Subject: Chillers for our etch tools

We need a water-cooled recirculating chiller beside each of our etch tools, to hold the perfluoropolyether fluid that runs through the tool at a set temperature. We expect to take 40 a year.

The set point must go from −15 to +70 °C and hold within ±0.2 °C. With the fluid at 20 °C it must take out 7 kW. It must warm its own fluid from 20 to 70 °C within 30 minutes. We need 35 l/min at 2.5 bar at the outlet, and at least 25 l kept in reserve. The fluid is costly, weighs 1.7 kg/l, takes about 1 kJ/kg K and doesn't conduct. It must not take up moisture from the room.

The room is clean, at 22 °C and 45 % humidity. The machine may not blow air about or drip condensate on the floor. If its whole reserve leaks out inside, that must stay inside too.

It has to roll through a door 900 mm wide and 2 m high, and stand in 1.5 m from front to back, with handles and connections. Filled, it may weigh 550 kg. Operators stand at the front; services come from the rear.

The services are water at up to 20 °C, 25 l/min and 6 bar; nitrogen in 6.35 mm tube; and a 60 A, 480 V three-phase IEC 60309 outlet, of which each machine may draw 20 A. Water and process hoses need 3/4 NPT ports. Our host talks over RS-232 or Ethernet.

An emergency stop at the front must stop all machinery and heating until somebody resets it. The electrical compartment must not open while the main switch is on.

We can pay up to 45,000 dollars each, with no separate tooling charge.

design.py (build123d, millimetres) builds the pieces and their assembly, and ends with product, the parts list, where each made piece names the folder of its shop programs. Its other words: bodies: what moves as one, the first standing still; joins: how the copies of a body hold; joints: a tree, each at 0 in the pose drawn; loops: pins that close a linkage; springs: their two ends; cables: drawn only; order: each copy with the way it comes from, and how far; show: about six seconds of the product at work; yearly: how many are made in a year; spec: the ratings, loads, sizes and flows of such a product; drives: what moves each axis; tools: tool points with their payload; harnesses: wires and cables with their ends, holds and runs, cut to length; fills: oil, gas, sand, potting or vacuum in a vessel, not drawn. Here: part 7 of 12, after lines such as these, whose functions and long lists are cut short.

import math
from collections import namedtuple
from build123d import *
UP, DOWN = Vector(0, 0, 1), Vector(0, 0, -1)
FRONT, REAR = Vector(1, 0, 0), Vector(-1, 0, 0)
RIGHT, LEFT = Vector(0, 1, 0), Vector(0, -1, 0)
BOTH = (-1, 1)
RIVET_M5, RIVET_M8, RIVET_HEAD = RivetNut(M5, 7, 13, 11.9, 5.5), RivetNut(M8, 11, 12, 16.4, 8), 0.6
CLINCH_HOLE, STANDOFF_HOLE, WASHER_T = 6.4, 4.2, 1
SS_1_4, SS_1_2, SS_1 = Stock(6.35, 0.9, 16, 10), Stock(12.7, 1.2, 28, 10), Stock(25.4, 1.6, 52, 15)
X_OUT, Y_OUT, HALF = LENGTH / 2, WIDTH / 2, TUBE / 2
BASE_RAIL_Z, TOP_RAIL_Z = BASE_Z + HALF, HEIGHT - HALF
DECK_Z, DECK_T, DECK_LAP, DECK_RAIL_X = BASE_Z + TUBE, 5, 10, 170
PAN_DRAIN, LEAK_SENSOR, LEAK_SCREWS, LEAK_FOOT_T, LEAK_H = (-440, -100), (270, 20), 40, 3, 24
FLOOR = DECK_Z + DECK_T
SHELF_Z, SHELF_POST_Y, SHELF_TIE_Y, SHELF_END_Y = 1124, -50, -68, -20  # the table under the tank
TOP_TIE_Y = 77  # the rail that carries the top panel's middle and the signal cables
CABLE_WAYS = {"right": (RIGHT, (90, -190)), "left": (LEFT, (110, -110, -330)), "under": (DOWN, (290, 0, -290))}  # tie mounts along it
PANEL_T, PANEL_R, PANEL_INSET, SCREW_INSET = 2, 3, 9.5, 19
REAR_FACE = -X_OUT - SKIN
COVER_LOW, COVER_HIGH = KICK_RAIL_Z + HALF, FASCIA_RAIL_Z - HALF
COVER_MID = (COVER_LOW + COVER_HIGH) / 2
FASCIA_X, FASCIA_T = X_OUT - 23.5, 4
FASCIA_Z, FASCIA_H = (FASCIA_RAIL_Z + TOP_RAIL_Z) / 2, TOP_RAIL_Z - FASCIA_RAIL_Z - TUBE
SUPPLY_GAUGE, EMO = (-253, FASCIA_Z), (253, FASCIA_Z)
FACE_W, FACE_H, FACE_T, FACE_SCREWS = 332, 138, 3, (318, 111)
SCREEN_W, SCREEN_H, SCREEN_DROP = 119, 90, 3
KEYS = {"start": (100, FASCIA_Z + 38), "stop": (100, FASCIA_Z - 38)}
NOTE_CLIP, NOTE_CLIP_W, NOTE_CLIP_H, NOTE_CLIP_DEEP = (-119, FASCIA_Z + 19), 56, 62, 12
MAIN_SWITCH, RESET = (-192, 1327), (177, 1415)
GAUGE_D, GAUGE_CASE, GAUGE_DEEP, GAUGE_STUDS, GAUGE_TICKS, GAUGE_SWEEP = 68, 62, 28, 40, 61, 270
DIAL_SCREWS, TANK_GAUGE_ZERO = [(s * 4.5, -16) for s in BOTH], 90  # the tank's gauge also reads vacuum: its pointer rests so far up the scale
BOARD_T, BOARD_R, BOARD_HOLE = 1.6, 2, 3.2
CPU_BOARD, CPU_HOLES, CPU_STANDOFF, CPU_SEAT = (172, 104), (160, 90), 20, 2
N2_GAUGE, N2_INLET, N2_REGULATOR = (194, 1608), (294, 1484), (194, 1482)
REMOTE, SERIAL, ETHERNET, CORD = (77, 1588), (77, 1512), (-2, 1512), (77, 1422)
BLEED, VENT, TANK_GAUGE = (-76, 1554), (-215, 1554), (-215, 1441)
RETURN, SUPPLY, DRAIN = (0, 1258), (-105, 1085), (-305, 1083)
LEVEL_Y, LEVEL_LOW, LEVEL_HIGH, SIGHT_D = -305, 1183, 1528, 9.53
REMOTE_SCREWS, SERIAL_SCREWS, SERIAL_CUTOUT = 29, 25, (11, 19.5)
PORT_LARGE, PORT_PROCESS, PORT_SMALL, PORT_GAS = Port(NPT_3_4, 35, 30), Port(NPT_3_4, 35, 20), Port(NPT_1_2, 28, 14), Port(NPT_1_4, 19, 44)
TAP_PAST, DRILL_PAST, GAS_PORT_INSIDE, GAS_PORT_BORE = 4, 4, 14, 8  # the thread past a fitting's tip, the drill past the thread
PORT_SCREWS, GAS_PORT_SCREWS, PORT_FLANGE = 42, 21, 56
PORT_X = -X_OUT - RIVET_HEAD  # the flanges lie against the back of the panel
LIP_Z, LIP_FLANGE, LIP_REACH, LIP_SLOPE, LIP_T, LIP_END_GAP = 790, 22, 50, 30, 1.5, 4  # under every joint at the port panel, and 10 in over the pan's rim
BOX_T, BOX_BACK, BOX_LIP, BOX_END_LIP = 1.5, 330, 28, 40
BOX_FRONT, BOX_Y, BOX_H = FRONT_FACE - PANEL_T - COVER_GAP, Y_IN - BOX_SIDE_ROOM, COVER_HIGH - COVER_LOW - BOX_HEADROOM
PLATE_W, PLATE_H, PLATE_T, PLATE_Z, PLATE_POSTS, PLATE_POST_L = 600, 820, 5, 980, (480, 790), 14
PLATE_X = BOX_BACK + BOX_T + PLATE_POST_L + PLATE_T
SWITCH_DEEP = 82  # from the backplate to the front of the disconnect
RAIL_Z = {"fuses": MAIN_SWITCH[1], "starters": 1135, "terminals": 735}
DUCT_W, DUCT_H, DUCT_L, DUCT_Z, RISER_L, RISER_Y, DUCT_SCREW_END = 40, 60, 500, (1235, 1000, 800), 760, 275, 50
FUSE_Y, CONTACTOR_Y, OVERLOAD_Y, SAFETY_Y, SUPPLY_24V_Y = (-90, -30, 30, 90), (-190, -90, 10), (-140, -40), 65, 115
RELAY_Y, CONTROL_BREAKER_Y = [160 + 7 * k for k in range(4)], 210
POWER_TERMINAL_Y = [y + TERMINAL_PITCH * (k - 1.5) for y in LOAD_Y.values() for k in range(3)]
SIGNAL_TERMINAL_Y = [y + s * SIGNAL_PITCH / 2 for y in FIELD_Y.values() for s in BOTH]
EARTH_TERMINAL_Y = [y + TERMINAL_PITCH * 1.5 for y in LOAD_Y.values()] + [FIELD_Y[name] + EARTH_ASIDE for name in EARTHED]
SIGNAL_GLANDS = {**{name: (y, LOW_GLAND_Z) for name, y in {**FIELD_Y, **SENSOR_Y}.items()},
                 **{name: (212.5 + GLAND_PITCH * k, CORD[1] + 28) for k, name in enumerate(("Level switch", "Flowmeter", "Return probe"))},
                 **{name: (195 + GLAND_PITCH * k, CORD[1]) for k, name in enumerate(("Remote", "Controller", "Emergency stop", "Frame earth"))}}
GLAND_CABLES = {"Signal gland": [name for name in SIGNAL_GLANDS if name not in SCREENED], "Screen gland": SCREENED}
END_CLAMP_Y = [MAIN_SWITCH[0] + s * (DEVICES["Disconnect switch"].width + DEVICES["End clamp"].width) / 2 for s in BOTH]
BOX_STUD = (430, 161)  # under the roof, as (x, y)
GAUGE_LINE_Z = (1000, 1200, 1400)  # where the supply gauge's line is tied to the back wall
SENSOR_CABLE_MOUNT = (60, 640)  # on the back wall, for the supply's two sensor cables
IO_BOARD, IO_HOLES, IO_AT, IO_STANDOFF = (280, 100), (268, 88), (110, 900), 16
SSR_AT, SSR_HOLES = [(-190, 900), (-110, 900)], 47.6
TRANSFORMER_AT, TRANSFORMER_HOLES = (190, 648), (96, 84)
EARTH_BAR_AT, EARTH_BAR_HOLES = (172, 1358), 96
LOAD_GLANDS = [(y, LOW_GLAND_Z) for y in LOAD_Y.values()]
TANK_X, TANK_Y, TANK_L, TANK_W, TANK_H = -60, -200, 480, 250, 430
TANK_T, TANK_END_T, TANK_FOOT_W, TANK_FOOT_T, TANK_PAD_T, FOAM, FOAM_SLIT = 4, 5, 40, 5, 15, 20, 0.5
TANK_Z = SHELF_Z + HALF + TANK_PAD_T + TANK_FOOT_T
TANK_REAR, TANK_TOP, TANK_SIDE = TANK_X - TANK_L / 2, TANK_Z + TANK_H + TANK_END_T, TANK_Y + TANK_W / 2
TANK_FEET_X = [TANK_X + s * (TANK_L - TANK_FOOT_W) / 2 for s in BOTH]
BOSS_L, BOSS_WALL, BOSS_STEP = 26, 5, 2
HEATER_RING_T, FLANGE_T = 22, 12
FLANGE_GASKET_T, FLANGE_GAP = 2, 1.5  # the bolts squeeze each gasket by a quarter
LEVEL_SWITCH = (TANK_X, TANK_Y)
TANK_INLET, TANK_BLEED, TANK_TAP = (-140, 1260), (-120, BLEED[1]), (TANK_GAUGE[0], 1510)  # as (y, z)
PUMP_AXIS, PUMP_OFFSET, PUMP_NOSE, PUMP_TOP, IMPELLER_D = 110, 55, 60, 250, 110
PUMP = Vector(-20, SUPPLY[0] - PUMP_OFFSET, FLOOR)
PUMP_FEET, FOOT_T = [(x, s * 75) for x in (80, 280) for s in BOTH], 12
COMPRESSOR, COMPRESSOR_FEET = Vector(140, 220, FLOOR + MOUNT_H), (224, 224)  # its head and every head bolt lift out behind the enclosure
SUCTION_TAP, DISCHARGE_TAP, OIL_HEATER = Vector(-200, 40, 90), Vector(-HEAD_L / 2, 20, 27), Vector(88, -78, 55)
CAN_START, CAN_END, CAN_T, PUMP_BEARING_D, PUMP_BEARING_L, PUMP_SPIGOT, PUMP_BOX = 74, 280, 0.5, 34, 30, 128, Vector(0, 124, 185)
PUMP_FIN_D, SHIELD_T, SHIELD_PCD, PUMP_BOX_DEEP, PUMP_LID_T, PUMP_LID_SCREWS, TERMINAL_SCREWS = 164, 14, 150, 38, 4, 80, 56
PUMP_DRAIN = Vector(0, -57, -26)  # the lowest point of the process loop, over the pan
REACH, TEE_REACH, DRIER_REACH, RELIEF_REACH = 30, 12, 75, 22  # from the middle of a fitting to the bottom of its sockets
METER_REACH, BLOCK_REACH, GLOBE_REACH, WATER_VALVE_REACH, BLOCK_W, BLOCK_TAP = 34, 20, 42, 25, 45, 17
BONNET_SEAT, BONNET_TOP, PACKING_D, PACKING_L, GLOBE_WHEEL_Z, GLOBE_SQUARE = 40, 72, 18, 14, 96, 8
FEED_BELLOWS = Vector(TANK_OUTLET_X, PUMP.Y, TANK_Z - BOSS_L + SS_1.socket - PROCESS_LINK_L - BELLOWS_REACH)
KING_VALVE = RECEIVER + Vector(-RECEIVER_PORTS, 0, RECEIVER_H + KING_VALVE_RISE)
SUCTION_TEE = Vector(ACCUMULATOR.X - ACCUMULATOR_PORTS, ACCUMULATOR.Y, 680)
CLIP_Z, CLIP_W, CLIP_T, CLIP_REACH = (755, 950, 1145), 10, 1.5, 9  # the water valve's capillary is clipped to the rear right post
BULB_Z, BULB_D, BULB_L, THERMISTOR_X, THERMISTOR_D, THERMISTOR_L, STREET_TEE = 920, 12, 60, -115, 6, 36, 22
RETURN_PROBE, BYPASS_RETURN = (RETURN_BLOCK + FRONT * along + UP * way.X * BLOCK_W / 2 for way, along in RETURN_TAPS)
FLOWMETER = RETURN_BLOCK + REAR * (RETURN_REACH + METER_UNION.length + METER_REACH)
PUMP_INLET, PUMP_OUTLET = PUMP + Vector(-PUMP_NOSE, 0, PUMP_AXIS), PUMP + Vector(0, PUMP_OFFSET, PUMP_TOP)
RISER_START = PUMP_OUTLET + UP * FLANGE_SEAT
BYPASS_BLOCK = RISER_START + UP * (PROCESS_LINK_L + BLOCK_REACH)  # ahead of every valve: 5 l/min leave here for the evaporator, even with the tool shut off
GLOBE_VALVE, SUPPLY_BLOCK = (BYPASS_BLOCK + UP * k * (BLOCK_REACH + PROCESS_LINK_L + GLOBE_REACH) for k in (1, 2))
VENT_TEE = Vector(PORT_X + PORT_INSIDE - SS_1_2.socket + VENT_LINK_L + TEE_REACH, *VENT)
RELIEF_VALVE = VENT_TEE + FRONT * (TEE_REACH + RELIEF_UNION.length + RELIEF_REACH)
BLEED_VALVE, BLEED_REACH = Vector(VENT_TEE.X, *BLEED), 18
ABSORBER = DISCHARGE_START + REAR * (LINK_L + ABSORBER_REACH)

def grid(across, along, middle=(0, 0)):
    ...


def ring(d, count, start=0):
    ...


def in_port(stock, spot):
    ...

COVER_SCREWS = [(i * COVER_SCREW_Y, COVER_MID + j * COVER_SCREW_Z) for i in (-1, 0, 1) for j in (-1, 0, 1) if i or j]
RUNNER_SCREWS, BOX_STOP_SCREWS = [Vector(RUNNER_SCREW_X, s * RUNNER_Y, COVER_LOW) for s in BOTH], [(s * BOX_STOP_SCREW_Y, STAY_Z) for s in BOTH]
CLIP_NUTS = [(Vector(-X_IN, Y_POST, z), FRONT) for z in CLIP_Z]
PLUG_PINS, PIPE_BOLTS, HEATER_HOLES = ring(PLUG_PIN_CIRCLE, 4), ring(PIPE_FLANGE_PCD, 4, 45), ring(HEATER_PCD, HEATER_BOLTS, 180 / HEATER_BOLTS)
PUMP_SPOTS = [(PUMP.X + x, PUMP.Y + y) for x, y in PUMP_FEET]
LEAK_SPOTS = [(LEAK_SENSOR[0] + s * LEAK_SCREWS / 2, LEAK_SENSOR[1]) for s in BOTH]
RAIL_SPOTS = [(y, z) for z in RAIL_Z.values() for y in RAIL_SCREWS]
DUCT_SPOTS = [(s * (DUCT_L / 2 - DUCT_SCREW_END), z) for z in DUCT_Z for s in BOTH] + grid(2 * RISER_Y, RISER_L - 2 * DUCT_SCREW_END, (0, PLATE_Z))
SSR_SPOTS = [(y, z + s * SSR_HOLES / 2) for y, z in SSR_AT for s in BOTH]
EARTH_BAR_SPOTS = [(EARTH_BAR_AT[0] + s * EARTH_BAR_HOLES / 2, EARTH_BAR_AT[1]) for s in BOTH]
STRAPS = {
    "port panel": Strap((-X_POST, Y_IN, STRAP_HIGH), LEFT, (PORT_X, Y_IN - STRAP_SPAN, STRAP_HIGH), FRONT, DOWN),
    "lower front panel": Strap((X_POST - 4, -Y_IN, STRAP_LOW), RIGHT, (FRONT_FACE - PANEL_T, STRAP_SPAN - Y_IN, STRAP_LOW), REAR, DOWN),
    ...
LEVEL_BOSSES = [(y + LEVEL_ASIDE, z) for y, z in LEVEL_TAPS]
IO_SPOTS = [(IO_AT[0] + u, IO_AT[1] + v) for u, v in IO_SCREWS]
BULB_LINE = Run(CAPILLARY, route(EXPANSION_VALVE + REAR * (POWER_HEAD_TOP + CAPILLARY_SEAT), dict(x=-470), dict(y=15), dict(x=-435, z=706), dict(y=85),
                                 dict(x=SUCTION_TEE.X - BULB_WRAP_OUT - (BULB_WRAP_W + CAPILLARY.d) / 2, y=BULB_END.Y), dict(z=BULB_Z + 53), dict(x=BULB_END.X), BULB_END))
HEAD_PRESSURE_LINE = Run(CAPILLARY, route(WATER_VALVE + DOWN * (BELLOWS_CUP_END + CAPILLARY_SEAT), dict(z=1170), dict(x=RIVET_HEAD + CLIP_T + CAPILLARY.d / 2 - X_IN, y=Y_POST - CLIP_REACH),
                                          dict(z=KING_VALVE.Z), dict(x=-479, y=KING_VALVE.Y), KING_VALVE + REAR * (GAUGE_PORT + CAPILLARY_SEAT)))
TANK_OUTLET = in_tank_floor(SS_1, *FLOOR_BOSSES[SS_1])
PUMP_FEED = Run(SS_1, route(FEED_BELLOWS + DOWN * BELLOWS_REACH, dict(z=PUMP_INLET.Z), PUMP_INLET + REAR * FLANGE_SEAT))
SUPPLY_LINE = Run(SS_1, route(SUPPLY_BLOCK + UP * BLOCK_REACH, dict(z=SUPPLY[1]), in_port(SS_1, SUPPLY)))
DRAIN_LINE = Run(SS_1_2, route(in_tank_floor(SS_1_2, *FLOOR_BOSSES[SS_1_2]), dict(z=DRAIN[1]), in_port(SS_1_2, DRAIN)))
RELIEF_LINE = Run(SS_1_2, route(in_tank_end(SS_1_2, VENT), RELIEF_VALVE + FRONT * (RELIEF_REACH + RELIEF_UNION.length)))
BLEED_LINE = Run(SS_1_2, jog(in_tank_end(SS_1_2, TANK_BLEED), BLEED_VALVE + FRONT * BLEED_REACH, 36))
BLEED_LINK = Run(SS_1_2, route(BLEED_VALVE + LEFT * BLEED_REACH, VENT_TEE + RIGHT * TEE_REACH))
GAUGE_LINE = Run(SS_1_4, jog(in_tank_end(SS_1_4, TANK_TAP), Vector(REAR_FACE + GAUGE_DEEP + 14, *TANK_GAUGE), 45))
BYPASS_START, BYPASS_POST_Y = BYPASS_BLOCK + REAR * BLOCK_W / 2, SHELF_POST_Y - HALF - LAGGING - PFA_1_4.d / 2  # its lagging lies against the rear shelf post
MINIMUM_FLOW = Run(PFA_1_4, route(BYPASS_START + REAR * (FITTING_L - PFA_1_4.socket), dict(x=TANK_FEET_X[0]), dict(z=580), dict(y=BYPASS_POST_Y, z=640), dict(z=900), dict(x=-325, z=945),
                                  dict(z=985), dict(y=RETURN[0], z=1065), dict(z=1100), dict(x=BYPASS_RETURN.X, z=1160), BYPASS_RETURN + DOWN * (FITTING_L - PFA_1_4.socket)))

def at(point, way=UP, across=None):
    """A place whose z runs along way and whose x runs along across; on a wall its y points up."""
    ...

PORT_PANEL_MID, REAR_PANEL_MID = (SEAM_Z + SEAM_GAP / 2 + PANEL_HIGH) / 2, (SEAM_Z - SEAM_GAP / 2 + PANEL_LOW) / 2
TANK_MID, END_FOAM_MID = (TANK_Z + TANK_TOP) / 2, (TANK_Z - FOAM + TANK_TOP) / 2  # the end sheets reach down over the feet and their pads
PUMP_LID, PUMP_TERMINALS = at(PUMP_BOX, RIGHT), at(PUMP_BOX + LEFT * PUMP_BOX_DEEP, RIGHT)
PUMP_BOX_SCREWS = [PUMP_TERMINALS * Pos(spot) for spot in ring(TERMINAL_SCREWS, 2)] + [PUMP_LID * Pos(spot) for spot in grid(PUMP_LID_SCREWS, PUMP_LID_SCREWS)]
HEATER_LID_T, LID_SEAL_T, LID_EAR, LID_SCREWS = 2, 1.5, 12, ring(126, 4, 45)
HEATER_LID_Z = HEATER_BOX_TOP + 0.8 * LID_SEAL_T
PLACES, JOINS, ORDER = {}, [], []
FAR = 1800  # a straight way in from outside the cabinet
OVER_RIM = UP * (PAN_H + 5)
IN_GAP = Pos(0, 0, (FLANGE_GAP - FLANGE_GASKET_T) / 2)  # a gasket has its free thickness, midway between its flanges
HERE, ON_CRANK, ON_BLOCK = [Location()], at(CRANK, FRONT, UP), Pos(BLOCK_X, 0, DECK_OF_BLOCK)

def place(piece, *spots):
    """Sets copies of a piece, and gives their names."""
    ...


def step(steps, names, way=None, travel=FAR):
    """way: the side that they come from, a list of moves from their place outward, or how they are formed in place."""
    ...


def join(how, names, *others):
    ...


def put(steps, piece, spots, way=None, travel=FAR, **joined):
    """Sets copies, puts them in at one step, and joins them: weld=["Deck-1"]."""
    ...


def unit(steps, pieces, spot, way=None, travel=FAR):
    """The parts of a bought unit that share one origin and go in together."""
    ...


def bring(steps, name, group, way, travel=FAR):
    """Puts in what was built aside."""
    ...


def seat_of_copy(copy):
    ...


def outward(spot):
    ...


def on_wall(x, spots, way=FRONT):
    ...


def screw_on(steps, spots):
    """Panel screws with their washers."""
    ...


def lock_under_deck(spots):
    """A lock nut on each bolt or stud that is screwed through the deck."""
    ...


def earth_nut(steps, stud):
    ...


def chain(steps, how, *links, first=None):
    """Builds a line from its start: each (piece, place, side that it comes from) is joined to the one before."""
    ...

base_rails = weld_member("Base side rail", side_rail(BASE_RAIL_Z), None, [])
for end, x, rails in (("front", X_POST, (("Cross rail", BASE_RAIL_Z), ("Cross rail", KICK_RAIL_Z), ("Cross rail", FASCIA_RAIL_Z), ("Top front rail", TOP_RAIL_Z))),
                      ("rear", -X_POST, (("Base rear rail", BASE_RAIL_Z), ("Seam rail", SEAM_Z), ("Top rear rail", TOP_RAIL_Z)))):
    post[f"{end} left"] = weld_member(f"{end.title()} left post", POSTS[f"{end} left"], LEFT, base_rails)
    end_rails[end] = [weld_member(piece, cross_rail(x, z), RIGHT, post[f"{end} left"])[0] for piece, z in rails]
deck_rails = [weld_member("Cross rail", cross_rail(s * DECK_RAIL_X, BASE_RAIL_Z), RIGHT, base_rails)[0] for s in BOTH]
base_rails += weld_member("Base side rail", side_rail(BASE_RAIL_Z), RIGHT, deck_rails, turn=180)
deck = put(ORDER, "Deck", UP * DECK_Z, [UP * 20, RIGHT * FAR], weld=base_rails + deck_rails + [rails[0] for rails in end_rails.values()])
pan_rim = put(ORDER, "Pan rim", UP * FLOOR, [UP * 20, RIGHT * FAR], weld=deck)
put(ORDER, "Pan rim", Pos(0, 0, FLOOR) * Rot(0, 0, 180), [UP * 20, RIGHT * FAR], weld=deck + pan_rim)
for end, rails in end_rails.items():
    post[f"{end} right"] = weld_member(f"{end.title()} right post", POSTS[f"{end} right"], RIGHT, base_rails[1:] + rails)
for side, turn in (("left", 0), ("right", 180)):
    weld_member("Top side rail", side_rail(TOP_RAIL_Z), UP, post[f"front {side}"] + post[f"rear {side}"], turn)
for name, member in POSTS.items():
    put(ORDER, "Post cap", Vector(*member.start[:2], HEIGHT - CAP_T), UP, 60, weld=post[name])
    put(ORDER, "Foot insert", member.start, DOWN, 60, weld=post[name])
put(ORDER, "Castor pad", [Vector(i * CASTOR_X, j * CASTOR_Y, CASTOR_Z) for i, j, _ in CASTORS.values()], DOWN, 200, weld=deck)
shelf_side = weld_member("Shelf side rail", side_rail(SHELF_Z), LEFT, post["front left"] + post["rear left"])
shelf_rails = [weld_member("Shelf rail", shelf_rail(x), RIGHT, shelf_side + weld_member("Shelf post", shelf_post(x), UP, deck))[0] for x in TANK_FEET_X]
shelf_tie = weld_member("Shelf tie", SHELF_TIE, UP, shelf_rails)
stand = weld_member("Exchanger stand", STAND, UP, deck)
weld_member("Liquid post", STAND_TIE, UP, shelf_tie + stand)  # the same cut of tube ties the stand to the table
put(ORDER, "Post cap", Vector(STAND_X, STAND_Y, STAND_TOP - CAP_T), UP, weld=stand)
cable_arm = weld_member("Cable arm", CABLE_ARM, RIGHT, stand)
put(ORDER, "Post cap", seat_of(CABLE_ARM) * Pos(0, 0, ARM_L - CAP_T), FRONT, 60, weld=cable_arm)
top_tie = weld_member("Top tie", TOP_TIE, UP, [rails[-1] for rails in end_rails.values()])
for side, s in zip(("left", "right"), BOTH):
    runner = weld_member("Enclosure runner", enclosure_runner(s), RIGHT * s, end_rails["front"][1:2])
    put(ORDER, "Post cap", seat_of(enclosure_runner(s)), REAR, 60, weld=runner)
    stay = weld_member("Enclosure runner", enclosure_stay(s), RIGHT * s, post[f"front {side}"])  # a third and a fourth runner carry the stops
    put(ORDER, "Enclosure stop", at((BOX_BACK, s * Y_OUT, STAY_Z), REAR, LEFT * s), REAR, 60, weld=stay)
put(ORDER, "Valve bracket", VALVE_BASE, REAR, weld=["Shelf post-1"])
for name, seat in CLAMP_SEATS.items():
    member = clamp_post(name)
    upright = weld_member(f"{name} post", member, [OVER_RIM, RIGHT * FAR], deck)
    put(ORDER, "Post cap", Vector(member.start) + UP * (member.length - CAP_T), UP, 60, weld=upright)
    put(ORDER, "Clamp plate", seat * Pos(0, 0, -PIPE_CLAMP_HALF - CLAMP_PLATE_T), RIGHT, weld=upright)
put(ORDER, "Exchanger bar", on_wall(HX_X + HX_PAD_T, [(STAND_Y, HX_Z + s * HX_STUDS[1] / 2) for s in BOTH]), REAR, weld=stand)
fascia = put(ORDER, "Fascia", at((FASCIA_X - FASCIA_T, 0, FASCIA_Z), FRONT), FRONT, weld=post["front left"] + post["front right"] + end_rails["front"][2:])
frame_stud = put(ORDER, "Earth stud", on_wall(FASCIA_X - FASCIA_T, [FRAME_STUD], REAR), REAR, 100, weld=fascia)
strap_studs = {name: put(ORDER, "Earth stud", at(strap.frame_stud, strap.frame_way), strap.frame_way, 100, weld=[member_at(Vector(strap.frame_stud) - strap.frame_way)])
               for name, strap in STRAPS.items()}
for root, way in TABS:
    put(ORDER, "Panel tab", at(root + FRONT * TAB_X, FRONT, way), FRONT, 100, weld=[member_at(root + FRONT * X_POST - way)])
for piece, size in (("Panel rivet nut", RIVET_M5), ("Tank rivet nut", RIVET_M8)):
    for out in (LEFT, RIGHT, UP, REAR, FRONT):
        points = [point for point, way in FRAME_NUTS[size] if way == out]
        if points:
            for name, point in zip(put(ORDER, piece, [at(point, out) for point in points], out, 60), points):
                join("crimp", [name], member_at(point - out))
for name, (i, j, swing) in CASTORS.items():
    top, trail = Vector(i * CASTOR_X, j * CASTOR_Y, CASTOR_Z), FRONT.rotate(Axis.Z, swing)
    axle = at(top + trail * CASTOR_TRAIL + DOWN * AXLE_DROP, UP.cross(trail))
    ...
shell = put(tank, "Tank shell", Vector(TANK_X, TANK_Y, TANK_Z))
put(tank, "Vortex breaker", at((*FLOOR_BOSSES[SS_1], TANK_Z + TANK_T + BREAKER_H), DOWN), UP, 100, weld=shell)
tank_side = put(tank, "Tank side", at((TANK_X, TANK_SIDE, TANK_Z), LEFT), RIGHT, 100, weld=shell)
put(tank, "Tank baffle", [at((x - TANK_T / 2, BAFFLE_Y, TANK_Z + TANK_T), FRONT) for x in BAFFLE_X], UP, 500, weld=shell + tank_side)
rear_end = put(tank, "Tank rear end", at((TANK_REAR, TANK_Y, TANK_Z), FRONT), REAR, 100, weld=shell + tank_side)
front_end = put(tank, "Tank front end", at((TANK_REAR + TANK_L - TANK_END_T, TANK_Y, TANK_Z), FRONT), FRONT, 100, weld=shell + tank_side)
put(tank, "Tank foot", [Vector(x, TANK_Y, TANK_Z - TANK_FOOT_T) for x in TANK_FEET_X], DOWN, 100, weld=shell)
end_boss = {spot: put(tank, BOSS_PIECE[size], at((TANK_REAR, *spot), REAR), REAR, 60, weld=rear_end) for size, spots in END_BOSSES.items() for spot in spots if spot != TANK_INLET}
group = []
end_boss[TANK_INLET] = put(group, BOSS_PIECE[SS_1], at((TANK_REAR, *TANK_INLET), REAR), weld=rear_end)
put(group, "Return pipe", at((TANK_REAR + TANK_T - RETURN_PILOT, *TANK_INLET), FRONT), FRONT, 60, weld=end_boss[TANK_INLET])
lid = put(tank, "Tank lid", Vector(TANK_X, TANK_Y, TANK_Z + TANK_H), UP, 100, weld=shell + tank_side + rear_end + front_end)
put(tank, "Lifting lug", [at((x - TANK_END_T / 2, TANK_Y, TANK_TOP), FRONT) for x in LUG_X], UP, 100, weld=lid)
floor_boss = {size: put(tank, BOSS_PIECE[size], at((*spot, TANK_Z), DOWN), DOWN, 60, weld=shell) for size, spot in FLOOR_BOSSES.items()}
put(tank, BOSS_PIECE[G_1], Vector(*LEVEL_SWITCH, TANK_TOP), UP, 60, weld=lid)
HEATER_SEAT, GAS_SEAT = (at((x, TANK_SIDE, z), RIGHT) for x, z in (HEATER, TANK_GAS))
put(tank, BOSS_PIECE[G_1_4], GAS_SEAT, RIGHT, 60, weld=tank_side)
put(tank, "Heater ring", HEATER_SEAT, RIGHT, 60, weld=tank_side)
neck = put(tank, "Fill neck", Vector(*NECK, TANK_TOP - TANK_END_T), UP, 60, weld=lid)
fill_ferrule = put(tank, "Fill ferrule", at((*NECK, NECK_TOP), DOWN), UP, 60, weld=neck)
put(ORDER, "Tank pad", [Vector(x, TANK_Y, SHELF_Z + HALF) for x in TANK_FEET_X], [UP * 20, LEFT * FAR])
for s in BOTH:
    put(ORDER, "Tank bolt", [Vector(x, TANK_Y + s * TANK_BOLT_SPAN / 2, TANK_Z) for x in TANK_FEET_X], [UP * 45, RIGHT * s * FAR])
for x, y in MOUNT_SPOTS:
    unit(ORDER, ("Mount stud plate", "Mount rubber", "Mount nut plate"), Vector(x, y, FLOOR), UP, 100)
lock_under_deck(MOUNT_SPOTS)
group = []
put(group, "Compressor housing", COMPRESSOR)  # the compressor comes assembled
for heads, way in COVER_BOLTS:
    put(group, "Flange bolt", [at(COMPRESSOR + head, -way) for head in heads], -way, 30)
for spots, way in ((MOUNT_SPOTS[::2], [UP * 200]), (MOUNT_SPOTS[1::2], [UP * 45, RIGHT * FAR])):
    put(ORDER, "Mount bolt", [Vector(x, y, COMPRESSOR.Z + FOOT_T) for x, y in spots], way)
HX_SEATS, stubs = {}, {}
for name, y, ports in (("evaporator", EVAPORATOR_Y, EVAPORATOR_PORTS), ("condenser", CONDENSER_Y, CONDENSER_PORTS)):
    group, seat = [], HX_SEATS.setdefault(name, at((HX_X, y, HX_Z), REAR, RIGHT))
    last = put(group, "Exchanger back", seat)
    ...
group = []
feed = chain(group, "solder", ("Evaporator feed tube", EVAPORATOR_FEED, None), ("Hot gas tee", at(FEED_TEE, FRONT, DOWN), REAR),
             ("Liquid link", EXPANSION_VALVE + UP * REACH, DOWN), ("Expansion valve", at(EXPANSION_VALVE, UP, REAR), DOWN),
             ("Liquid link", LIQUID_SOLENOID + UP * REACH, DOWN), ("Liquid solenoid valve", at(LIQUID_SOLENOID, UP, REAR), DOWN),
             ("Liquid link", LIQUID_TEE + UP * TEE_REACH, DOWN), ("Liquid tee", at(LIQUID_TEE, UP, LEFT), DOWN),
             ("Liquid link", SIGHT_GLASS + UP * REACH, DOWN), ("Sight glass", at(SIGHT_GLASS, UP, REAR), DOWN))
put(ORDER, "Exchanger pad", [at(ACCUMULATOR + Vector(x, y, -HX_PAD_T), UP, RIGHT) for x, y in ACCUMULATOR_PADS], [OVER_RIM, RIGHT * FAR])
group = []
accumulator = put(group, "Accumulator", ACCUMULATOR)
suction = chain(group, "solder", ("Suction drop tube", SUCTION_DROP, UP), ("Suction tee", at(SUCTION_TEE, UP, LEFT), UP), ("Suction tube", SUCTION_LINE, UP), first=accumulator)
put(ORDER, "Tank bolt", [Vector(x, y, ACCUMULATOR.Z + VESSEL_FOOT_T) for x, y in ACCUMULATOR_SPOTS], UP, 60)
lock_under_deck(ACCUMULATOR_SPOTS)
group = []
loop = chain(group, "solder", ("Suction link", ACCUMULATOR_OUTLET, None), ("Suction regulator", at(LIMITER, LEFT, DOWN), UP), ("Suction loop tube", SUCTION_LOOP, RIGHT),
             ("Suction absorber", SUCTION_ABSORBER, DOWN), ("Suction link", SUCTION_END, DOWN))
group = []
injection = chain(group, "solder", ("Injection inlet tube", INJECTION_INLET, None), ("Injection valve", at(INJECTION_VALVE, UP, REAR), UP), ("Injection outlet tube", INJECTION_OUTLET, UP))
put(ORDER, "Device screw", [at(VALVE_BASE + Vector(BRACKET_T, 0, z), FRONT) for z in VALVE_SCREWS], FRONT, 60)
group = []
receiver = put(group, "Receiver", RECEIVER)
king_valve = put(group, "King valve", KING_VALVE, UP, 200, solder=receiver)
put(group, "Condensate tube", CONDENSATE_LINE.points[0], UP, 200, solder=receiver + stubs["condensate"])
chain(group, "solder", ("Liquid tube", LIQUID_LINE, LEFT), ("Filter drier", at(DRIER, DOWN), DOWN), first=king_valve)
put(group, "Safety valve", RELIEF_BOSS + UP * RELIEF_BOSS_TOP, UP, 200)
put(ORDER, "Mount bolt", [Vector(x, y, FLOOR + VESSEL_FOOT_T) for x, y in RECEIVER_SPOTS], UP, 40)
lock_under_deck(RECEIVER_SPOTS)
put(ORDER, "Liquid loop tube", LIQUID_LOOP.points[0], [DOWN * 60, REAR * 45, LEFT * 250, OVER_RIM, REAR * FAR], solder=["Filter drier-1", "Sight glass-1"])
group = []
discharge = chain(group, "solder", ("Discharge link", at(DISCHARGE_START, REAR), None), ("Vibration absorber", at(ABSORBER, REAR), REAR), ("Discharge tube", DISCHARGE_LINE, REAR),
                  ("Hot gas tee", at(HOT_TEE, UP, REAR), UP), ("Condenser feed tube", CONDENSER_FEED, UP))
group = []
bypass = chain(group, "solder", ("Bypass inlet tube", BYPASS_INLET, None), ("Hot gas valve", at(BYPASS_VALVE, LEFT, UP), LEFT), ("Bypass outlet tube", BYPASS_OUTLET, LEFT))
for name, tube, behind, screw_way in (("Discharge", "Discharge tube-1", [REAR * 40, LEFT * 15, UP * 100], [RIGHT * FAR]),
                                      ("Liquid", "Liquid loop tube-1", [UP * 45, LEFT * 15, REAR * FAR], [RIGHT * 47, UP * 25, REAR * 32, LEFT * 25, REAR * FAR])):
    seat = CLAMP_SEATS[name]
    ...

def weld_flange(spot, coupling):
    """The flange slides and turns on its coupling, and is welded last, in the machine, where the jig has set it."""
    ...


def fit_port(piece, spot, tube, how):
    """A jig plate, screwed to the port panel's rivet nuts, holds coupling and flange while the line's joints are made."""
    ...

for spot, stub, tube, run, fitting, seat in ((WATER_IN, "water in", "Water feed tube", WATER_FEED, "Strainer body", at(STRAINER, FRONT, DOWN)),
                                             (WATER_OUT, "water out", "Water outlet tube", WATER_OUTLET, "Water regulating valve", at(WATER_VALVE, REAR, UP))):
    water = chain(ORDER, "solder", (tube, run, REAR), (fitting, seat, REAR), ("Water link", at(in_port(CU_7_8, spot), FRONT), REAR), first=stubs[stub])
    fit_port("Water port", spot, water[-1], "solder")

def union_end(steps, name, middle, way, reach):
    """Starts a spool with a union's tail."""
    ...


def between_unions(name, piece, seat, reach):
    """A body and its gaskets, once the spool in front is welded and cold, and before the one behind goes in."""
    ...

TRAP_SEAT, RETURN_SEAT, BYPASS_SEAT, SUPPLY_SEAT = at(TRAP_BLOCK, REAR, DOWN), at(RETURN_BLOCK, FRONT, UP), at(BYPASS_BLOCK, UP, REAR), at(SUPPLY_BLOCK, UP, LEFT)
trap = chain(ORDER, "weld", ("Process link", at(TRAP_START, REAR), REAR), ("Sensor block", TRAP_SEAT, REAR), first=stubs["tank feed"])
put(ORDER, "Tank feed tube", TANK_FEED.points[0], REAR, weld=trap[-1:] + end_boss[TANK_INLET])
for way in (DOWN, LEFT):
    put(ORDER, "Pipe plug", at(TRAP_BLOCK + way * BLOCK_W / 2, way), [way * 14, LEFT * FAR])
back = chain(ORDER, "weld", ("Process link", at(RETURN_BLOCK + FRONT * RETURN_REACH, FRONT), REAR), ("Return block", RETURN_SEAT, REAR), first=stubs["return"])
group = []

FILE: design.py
back += union_end(group, "Meter", FLOWMETER, FRONT, METER_REACH)
bring(ORDER, "meter outlet", group, REAR)
join("weld", back[-1:], back[-2])
group = []
back += between_unions("Meter", "Flowmeter", at(FLOWMETER, FRONT, UP), METER_REACH) + union_end(group, "Meter", FLOWMETER, REAR, METER_REACH)
return_port = put(group, "Process port", at((PORT_X, *RETURN), REAR), REAR, weld=back[-1:])
bring(ORDER, "return port", group, REAR)
weld_flange(RETURN, return_port)
join("press", ["Flow straightener-1", "Flow straightener-2"], "Flowmeter-1")
INLET_FACE, OUTLET_FACE = at(PUMP_INLET, REAR), at(PUMP_OUTLET)
group = []
pump_feed = chain(group, "weld", ("Feed bellows", FEED_BELLOWS, None), ("Pump feed tube", PUMP_FEED, DOWN), ("Pipe flange", INLET_FACE * Pos(0, 0, FLANGE_GAP), FRONT))
supply_group = []
riser = chain(supply_group, "weld", ("Pipe flange", OUTLET_FACE * Pos(0, 0, FLANGE_GAP), None), ("Process link", RISER_START, UP), ("Sensor block", BYPASS_SEAT, UP),
              ("Process link", BYPASS_BLOCK + UP * BLOCK_REACH, UP))
STEM_SEAT = at(GLOBE_VALVE, LEFT)
globe = place("Globe valve stem", STEM_SEAT) + place("Globe valve body", at(GLOBE_VALVE, UP, LEFT))
flow_wheel = place("Flow handwheel", STEM_SEAT * Pos(0, 0, GLOBE_WHEEL_Z))
step(supply_group, globe + flow_wheel + place("Globe valve bonnet", STEM_SEAT) + place("Packing nut", STEM_SEAT)
     + place("Stem packing", STEM_SEAT * Pos(0, 0, BONNET_TOP + 1 - PACKING_L)), UP, 200)
flow_wheel += put(supply_group, "Hex nut", STEM_SEAT * Pos(0, 0, GLOBE_WHEEL_Z + 6), LEFT, 40)
join("weld", globe[-1:], riser[-1])
supply = chain(supply_group, "weld", ("Process link", GLOBE_VALVE + UP * GLOBE_REACH, UP), ("Sensor block", SUPPLY_SEAT, UP), ("Supply tube", SUPPLY_LINE, UP), first=globe)
bring(ORDER, "supply line", supply_group, [FRONT * 25, LEFT * FAR])
fit_port("Process port", SUPPLY, supply[-1], "weld")
pump_feed += put(ORDER, "Process link", at(TANK_OUTLET, DOWN), [DOWN * 100, LEFT * FAR], weld=floor_boss[SS_1] + pump_feed[:1])
bring(ORDER, "pump feed", group, [DOWN * 20, LEFT * 60, UP * 30, LEFT * FAR])
fit_port("Small port", DRAIN, put(ORDER, "Drain tube", DRAIN_LINE.points[0], [DOWN * 50, REAR * FAR], weld=floor_boss[SS_1_2])[0], "weld")

# The relief valve and the hand valve beside it both blow the tank's blanket into the vent.
group = []
put(group, "Relief tube", RELIEF_LINE.points[0], FRONT, 200, weld=union_end(group, "Relief", RELIEF_VALVE, FRONT, RELIEF_REACH) + end_boss[VENT])
bring(ORDER, "relief inlet", group, REAR)
between_unions("Relief", "Relief valve", at(RELIEF_VALVE, REAR), RELIEF_REACH)
group = []
vent = chain(group, "weld", ("Vent tee", at(VENT_TEE, REAR, RIGHT), REAR), ("Bleed link tube", BLEED_LINK, RIGHT), first=union_end(group, "Relief", RELIEF_VALVE, REAR, RELIEF_REACH))
BLEED_SEAT = at(BLEED_VALVE, REAR, LEFT)
bleed = unit(group, ("Bleed valve stem", "Bleed valve body"), BLEED_SEAT, RIGHT, 200)
join("weld", bleed[-1:], vent[-1])
put(group, "Bleed tube", BLEED_LINE.points[0], FRONT, 200, weld=bleed[-1:] + end_boss[TANK_BLEED])
vent_end = put(group, "Vent link", at(in_port(SS_1_2, VENT), FRONT), REAR, 200, weld=["Vent tee-1"])
bring(ORDER, "vent line", group, REAR)
fit_port("Small port", VENT, vent_end[0], "weld")
put(ORDER, "Gauge tube", GAUGE_LINE.points[0], REAR, weld=end_boss[TANK_TAP])
level_fittings = put(ORDER, "Push in fitting", on_wall(TANK_REAR - BOSS_L, LEVEL_BOSSES, REAR), REAR)

PUMP_SEAT = at(PUMP + UP * PUMP_AXIS, FRONT)
group, heads = [], [PUMP_SEAT * screw * Pos(0, 0, PUMP_LID_T) for screw in PUMP_BOX_SCREWS]
put(group, "Pump motor", PUMP_SEAT, press=["Pump stator-1", "Pump bearing-1", "Pump O ring-1"])  # the pump comes assembled, its O-ring stretched into the groove
join("press", ["Pump bearing-2"], "Pump end shield-1")
join("press", ["Pump rotor-1"], "Pump shaft-1")
join("press", ["Pump collar-1", "Pump collar-2"], "Pump shaft-1")
put(group, "Socket screw", [PUMP_SEAT * Pos(x, y, CAN_END + SHIELD_T) for x, y in ring(SHIELD_PCD, 6)], FRONT, 60)
put(group, "Pipe plug", PUMP_SEAT * at(PUMP_DRAIN, DOWN), [REAR * 12, DOWN * 100])
put(group, "Device screw", heads[:2], UP, 60)
put(group, "Pump terminal lid", PUMP_SEAT * PUMP_LID, UP, 60)
put(group, "Device screw", heads[2:], UP, 60)
bring(ORDER, "pump", group, [LEFT * 100, OVER_RIM, LEFT * FAR])
for spots, side in ((PUMP_SPOTS[::2], LEFT), (PUMP_SPOTS[1::2], RIGHT)):
    put(ORDER, "Flange bolt", [Vector(x, y, FLOOR + FOOT_T) for x, y in spots], [UP * 27, side * 25, UP * 260, LEFT * FAR])
lock_under_deck(PUMP_SPOTS)
for face in (INLET_FACE, OUTLET_FACE):
    put(ORDER, "Pump gasket", face * IN_GAP, LEFT)
    put(ORDER, "Flange bolt", [face * Pos(x, y, FLANGE_GAP + FLANGE_T) for x, y in PIPE_BOLTS], outward(face), 30)
put(ORDER, "Pipe plug", at((*PAN_DRAIN, DECK_Z), DOWN), DOWN, 100)
put(ORDER, "Pipe plug", at(BYPASS_BLOCK + LEFT * BLOCK_W / 2, LEFT), LEFT)
put(ORDER, "Leak sensor", Vector(*LEAK_SENSOR, FLOOR), [OVER_RIM, FRONT * FAR])
put(ORDER, "Device screw", [Vector(x, y, FLOOR + LEAK_FOOT_T) for x, y in LEAK_SPOTS], UP, 100)

# After the leak test: insulation, heater, sensors and coils. Foam sheets that tubes pass through are slit, opened round them and glued shut.
put(ORDER, "Floor foam", Vector(TANK_X, TANK_Y, TANK_Z - FOAM), "opened", glue=shell)
put(ORDER, "Rear end foam", at((TANK_REAR - FOAM, TANK_Y, END_FOAM_MID), FRONT), "opened", glue=rear_end)
put(ORDER, "Front end foam", at((TANK_REAR + TANK_L, TANK_Y, END_FOAM_MID), FRONT), [FRONT * 10, UP * FAR], glue=front_end)
put(ORDER, "Outer side foam", at((TANK_X, TANK_SIDE - TANK_W, TANK_MID), LEFT), LEFT, glue=shell)
put(ORDER, "Inner side foam", at((TANK_X, TANK_SIDE + FOAM, TANK_MID), LEFT), "opened", glue=tank_side)
put(ORDER, "Lid foam", Vector(TANK_X, TANK_Y, TANK_TOP), UP, glue=lid)
for k, x in enumerate(TANK_FEET_X, 1):
    put(ORDER, "Foot lagging", [at((x, TANK_Y + s * (TANK_W / 2 + FOAM), SHELF_Z + HALF), UP, FRONT * s) for s in BOTH], "wound", glue=[f"Tank foot-{k}"])
BULB_SEAT = at((SUCTION_TEE.X, SUCTION_TEE.Y, BULB_Z), UP, REAR)
put(ORDER, "Expansion bulb", BULB_SEAT, REAR, 40)
put(ORDER, "Bulb strap", BULB_SEAT, "wound", clamp=["Expansion bulb-1", "Suction tube-1"])
put(ORDER, "Flare nut", KING_VALVE, REAR, 20)
for piece, run, ends in (("Bulb capillary", BULB_LINE, ("Expansion valve-1", "Expansion bulb-1")), ("Water valve capillary", HEAD_PRESSURE_LINE, ("Water regulating valve-1", "Flare nut-1"))):
    put(ORDER, piece, run.points[0], "wound", solder=ends)  # each comes brazed on its valve, and is only uncoiled here
put(ORDER, "Capillary clip", [at(point + way * RIVET_HEAD, way) for point, way in CLIP_NUTS], "opened", clamp=["Water valve capillary-1"])
put(ORDER, "Panel screw", [at(point + way * (RIVET_HEAD + 2 * CLIP_T), way) for point, way in CLIP_NUTS], FRONT, 60)
bypass_taps = put(ORDER, "Push in fitting", at(BYPASS_START, REAR), [REAR * 20, LEFT * FAR])
bypass_taps += put(ORDER, "Push in fitting", at(BYPASS_RETURN, DOWN), [DOWN * 40, REAR * 40, RIGHT * 20, REAR * FAR])
put(ORDER, "Minimum flow hose", MINIMUM_FLOW.points[0], "threaded", clamp=bypass_taps)  # the fittings' collets bite the hose
put(ORDER, "Drain lagging", DRAIN_LINE.points[0], "wound", glue=["Drain tube-1"])
put(ORDER, "Pump lagging", PUMP_SEAT, "wound", glue=["Pump feed tube-1", "Pump casing-1", "Supply tube-1", "Shelf post-1"])
put(ORDER, "End shield lagging", PUMP_SEAT, "wound", glue=["Pump end shield-1"])
put(ORDER, "Evaporator lagging", HX_SEATS["evaporator"], "wound", glue=["Evaporator front-1", "Suction tube-1", *accumulator, "Suction loop tube-1"])
put(ORDER, "Heater gasket", HEATER_SEAT * Pos(0, 0, HEATER_RING_T) * IN_GAP, RIGHT)
put(ORDER, "Immersion heater", HEATER_SEAT * Pos(0, 0, HEATER_RING_T + FLANGE_GAP), RIGHT)
put(ORDER, "Flange bolt", [HEATER_SEAT * Pos(x, y, HEATER_RING_T + FLANGE_GAP + FLANGE_T) for x, y in HEATER_HOLES], RIGHT)
put(ORDER, "Heater lagging", seat_of_copy("Immersion heater-1"), "wound", glue=["Immersion heater-1"])
put(ORDER, "Device screw", [seat_of_copy("Heater lid-1") * Pos(x, y, HEATER_LID_Z + HEATER_LID_T) for x, y in LID_SCREWS], RIGHT)
put(ORDER, "Level switch", Vector(*LEVEL_SWITCH, TANK_TOP + BOSS_L), UP)
tank_gas = put(ORDER, "Push in fitting", GAS_SEAT * Pos(0, 0, BOSS_L), RIGHT)
put(ORDER, "Temperature probe", at(RETURN_PROBE), UP)
put(ORDER, "Temperature probe", at(SUPPLY_BLOCK + LEFT * BLOCK_W / 2, LEFT), LEFT)
TAP_TEE = at(SUPPLY_BLOCK + FRONT * BLOCK_W / 2, FRONT, RIGHT)
put(ORDER, "Street tee", TAP_TEE, FRONT)
supply_tap = put(ORDER, "Push in fitting", TAP_TEE * Pos(0, 0, 2 * STREET_TEE), FRONT)
put(ORDER, "Pressure transmitter", TAP_TEE * at((STREET_TEE, 0, STREET_TEE), FRONT), RIGHT)

put(ORDER, "Flow pickup", PLACES["Flowmeter"][0], [UP * 40, REAR * FAR])
put(ORDER, "High pressure switch", Pos(COMPRESSOR) * ON_BLOCK * at(DISCHARGE_TAP, REAR), [REAR * 15, UP * FAR])
put(ORDER, "Low pressure switch", at(COMPRESSOR + SUCTION_TAP, REAR), [REAR * 15, RIGHT * FAR])
THERMISTOR_SEAT = at((THERMISTOR_X, ABSORBER.Y, ABSORBER.Z), REAR, UP)
put(ORDER, "Discharge sensor", THERMISTOR_SEAT, UP, 40)
put(ORDER, "Discharge sensor strap", THERMISTOR_SEAT, "wound", clamp=["Discharge sensor-1", "Discharge tube-1"])
for k, seat in enumerate(PLACES["Armature tube"], 1):
    put(ORDER, "Solenoid coil", seat, Plane(seat).x_dir, 60, clamp=[f"Armature tube-{k}"])  # by a spring clip in the coil
cable_mounts = {}
for name, side, z, uprights in (("Injection valve", LEFT, 545, ("Shelf post-2", "Shelf post-1")), ("Liquid valve", LEFT, 510, ("Shelf post-2", "Shelf post-1")),
                                ("Hot gas valve", RIGHT, 950, stand), ("Discharge sensor", RIGHT, 560, stand), ("Mains", LEFT, CORD[1], stand)):
    cable_mounts[name] = [put(ORDER, "Tie mount", at(seat_of_copy(tube).position + side * HALF + UP * (z - FLOOR), side, UP), [side * 5, FRONT * 60], glue=[tube])[0] for tube in uprights]
for name, (side, places) in CABLE_WAYS.items():
    cable_mounts[name] = put(ORDER, "Tie mount", [at(Vector(x, TOP_TIE_Y, TOP_RAIL_Z) + side * HALF, side, side.cross(FRONT)) for x in places], side, 30, glue=top_tie)

# The electrical enclosure is built and wired on the bench, and slides from a lift table onto its runners, where it stands by itself.
box = []
body = put(box, "Enclosure body", Vector(BOX_BACK, 0, COVER_LOW))
box_floor = put(box, "Enclosure floor", Vector(BOX_BACK, 0, COVER_LOW), DOWN, 100, weld=body)
box_roof = put(box, "Enclosure roof", at((BOX_BACK, 0, COVER_LOW + BOX_H), DOWN), UP, 100, weld=body)
put(box, "Backplate post", on_wall(BOX_BACK + BOX_T, grid(*PLATE_POSTS, (0, PLATE_Z))), FRONT, 300, weld=body)
box_stud = put(box, "Earth stud", at((*BOX_STUD, COVER_LOW + BOX_H - BOX_T), DOWN), DOWN, 40, weld=box_roof)
earth_nut(box, *box_stud)
for piece, x, way, how in (("Clinch nut", BOX_FRONT - BOX_T, REAR, "press"), ("Cover spacer", BOX_FRONT, FRONT, "glue")):
    for name, (y, z) in zip(put(box, piece, on_wall(x, COVER_SCREWS, way), way, 10), COVER_SCREWS):
        join(how, body if y else box_roof if z > COVER_MID else box_floor, name)
for piece, nut_piece, spots in (("Cord gland", "Cord gland nut", [CORD]), ("Cable gland", "Cable gland nut", LOAD_GLANDS),
                                *[(piece, nut, [SIGNAL_GLANDS[name] for name in names]) for (piece, names), nut in zip(GLAND_CABLES.items(), ("Cable gland nut", "Screen gland nut"))]):
    put(box, piece, on_wall(BOX_BACK, spots, REAR), REAR, 60)
    for seat in on_wall(BOX_BACK + BOX_T, spots):
        put(box, nut_piece, seat, [FRONT * 30, Vector(0, -seat.position.Y, PLATE_Z - seat.position.Z) / 2, FRONT * 300])
group = []
backplate = put(group, "Backplate", at((PLATE_X - PLATE_T, 0, PLATE_Z), FRONT))
put(group, "Interface standoff", on_wall(PLATE_X - PLATE_T, IO_SPOTS), REAR, 60, press=backplate)
rails = dict(zip(RAIL_Z, put(group, "Mounting rail", on_wall(PLATE_X, [(0, z) for z in RAIL_Z.values()]), FRONT, 200)))
cross_ducts = [put(group, f"{level} duct", at((PLATE_X, 0, z), FRONT), FRONT, 200)[0] for level, z in zip(("Upper", "Middle", "Lower"), DUCT_Z)]
riser_ducts = put(group, "Riser duct", [at((PLATE_X, s * RISER_Y, PLATE_Z), FRONT, UP) for s in BOTH], FRONT, 200)
put(group, "Solid state relay", on_wall(PLATE_X, SSR_AT), FRONT, 200)
put(group, "Earth bar", on_wall(PLATE_X, [EARTH_BAR_AT]), FRONT, 200)
put(group, "Device screw", on_wall(PLATE_X + 1, RAIL_SPOTS) + on_wall(PLATE_X + 2, DUCT_SPOTS) + on_wall(PLATE_X + 3, SSR_SPOTS + EARTH_BAR_SPOTS), FRONT, 200)
put(group, "Control transformer", on_wall(PLATE_X, [TRANSFORMER_AT]), FRONT, 200)
put(group, "Panel screw", on_wall(PLATE_X + 3, grid(*TRANSFORMER_HOLES, TRANSFORMER_AT)), FRONT, 200)
IO_X = PLATE_X - PLATE_T + IO_STANDOFF
put(group, "Interface board", on_wall(IO_X, [IO_AT]), FRONT, 200)
put(group, "Small screw", on_wall(IO_X + BOARD_T, IO_SPOTS), FRONT, 200)
step(group, place("Disconnect switch", *on_wall(PLATE_X, [MAIN_SWITCH])) + place("Main switch shaft", *on_wall(PLATE_X + SWITCH_DEEP - 30, [MAIN_SWITCH])), FRONT, 200)
join("snap", ["Disconnect switch-1"], rails["fuses"])
for piece, rail, spots in (("Fuse holder", "fuses", FUSE_Y), ("Contactor", "starters", CONTACTOR_Y), ("Overload relay", "starters", OVERLOAD_Y), ("Safety relay", "starters", [SAFETY_Y]),
                           ("Power supply", "starters", [SUPPLY_24V_Y]), ("Interface relay", "starters", RELAY_Y), ("Power terminal", "terminals", POWER_TERMINAL_Y),
                           ("Earth terminal", "terminals", EARTH_TERMINAL_Y), ("Signal terminal", "terminals", SIGNAL_TERMINAL_Y),
                           ("Control breaker", "starters", [CONTROL_BREAKER_Y]), ("End clamp", "fuses", END_CLAMP_Y)):
    for y in spots:
        put(group, piece, at((PLATE_X, y, RAIL_Z[rail]), FRONT), FRONT, 200, snap=[rails[rail]])
bring(box, "backplate", group, FRONT, 300)
put(box, "Panel screw", on_wall(PLATE_X, grid(*PLATE_POSTS, (0, PLATE_Z))), FRONT, 300)
gauge_line_mounts = put(box, "Tie mount", on_wall(BOX_BACK, [(SUPPLY_GAUGE[0], z) for z in GAUGE_LINE_Z], REAR), REAR, 60, glue=body)
sensor_mount = put(box, "Tie mount", at((BOX_BACK, *SENSOR_CABLE_MOUNT), REAR, UP), REAR, 60, glue=body)
bring(ORDER, "enclosure", box, FRONT)
screw_on(ORDER, on_wall(BOX_BACK + BOX_T, BOX_STOP_SCREWS))
for screw, s in zip(RUNNER_SCREWS, BOTH):
    for piece, height in (("Panel washer", BOX_T), ("Panel screw", BOX_T + WASHER_T)):
        put(ORDER, piece, screw + UP * height, [UP * 60, LEFT * s * 30, FRONT * FAR])
earth_nut(ORDER, *frame_stud)


GAUGES = {}


def fit_gauge(steps, name, seat, panel, zero=0):
    out, behind = outward(seat), seat * Pos(0, 0, PANEL_T - panel)
    case, tube, *parts, window = [copy for piece in ("Gauge case", "Bourdon tube", "Gauge movement", "Gauge dial", "Gauge window") for copy in place(piece, seat)]
    pointer = place("Gauge pointer", seat * Rot(0, 0, -zero))
    step(steps, [case, tube, *parts, window, *pointer, *place("Dial screw", *[seat * Pos(spot) for spot in DIAL_SCREWS])], out, 100)
    join("crimp", [window], case)
    join("solder", [tube], case)
    put(steps, "Gauge bracket", behind, -out, 60)
    put(steps, "Small nut", [behind * at((s * GAUGE_STUDS / 2, 0, -GAUGE_DEEP - 3.5), DOWN) for s in BOTH], -out, 30)
    GAUGES[name] = (pointer, seat, zero)
    return case


def fit_operator(steps, pieces, seat, panel):
    """A 22 mm operator from the front, its nut and its contacts from behind."""
    names = unit(steps, pieces, seat, FRONT, 100)
    put(steps, "Operator nut", seat * at(DOWN * panel, DOWN), REAR, 40)
    put(steps, "Contact block", seat, REAR, 40, clamp=names[:1])  # by its own latch


# Controller and fascia
FACE_X = FASCIA_X + FACE_T
group = []
face = put(group, "Controller face", at((FASCIA_X, 0, FASCIA_Z), FRONT))
put(group, "Controller standoff", on_wall(FASCIA_X + CPU_SEAT, grid(*CPU_HOLES, (0, FASCIA_Z)), REAR), REAR, 60, press=face)
put(group, "Touch screen", at((FASCIA_X, 0, FASCIA_Z - SCREEN_DROP), FRONT), REAR, 60, glue=face)  # on its adhesive gasket
for name, spot in KEYS.items():
    unit(group, ("Key body", f"{name.title()} key"), at((FACE_X, *spot), FRONT), FRONT, 60)
    put(group, "Panel nut", at((FASCIA_X, *spot), REAR), REAR, 60)

CPU_X = FASCIA_X + CPU_SEAT - CPU_STANDOFF
put(group, "Controller board", at((CPU_X, 0, FASCIA_Z), REAR), REAR, 60)
put(group, "Small screw", on_wall(CPU_X - BOARD_T, grid(*CPU_HOLES, (0, FASCIA_Z)), REAR), REAR, 60)
bring(ORDER, "controller", group, FRONT, 200)
put(ORDER, "Controller screw", on_wall(FACE_X, grid(*FACE_SCREWS, (0, FASCIA_Z))), FRONT, 60)
put(ORDER, "Note clip", at((FACE_X, *NOTE_CLIP), FRONT), FRONT, 60, glue=face)
supply_gauge = fit_gauge(ORDER, "supply gauge", at((FASCIA_X, *SUPPLY_GAUGE), FRONT), FASCIA_T)
EMO_SEAT = at((FASCIA_X, *EMO), FRONT)
put(ORDER, "Emergency stop guard", EMO_SEAT, FRONT, 100)
fit_operator(ORDER, ("Emergency stop body", "Emergency stop head"), EMO_SEAT, FASCIA_T)


def outside(spot, across=None):
    return at((REAR_FACE, *spot), REAR, across)


def inside(spot):
    return at((PORT_X, *spot), FRONT)


def weld_stud(steps, name, panel):
    strap = STRAPS[name]
    strap_studs[name] += put(steps, "Cover earth stud", at(strap.panel_stud, strap.panel_way), strap.panel_way, 40, weld=panel)


def fit_panel(name, piece, seat, screws):
    """Its earth strap is connected while it is held off the frame; then it is screwed on."""
    group = []
    panel = put(group, piece, seat)
    weld_stud(group, name, panel)
    for steps, stud in zip((ORDER, group), strap_studs[name]):
        earth_nut(steps, stud)
    bring(ORDER, name, group, outward(screws[0]), 100)
    screw_on(ORDER, screws)
    return panel


# The port panel takes its instruments on the bench, and goes on over the couplings.
group = []
port_panel = put(group, "Port panel", at((REAR_FACE, 0, PORT_PANEL_MID), FRONT))
weld_stud(group, "port panel", port_panel)
put(group, "Drip lip", Vector(PORT_X, 0, LIP_Z), FRONT, 100, glue=port_panel)  # bedded in adhesive sealant, so that nothing runs down behind it
n2_gauge = fit_gauge(group, "nitrogen gauge", outside(N2_GAUGE), PANEL_T)
tank_gauge = fit_gauge(group, "tank gauge", outside(TANK_GAUGE), PANEL_T, TANK_GAUGE_ZERO)
join("crimp", [tank_gauge], "Gauge tube-1")
n2_port = []
put(n2_port, "Nitrogen port", at((PORT_X, *N2_INLET), REAR))
put(n2_port, "Gas port flange", inside(N2_INLET), REAR, 100, weld=["Nitrogen port-1"])
bring(group, "nitrogen port", n2_port, FRONT, 100)
put(group, "Gland flange", inside(CORD), FRONT, 100)
put(group, "Device screw", [outside(spot) for spot in grid(GAS_PORT_SCREWS, GAS_PORT_SCREWS, N2_INLET) + grid(PORT_SCREWS, PORT_SCREWS, CORD)], REAR, 100)
n2_outer = put(group, "Inlet fitting", outside(N2_INLET) * Pos(0, 0, PORT_GAS.proud), REAR, 60, crimp=["Release ring-1"])  # the ring is captive and slides
n2_inner = put(group, "Inlet fitting", inside(N2_INLET) * Pos(0, 0, GAS_PORT_INSIDE), FRONT, 60, crimp=["Release ring-2"])
put(group, "Cord gland", outside(CORD), REAR, 60)
put(group, "Regulator body", outside(N2_REGULATOR), FRONT, 100)
put(group, "Regulator nut", outside(N2_REGULATOR), REAR, 60)
put(group, "Regulator knob", outside(N2_REGULATOR), REAR, 60, press=["Regulator screw-1"])
put(group, "Remote socket", outside(REMOTE), FRONT, 60)
put(group, "Small screw", [outside(spot) for spot in grid(REMOTE_SCREWS, REMOTE_SCREWS, REMOTE)], REAR, 60)
put(group, "Remote plug", outside(REMOTE), REAR, 60)
put(group, "Serial socket", outside(SERIAL), FRONT, 60, crimp=["Serial insert-1"])
put(group, "Jack screw", [outside(SERIAL) * Pos(0, s * SERIAL_SCREWS / 2) for s in BOTH], REAR, 60)
put(group, "Ethernet socket", outside(ETHERNET), REAR, 60)
put(group, "Ethernet nut", inside(ETHERNET), FRONT, 60)
put(group, "Ethernet cap", outside(ETHERNET), REAR, 60)
put(group, "Level guard", outside((LEVEL_Y, (LEVEL_LOW + LEVEL_HIGH) / 2)), REAR, 60)
sight = []
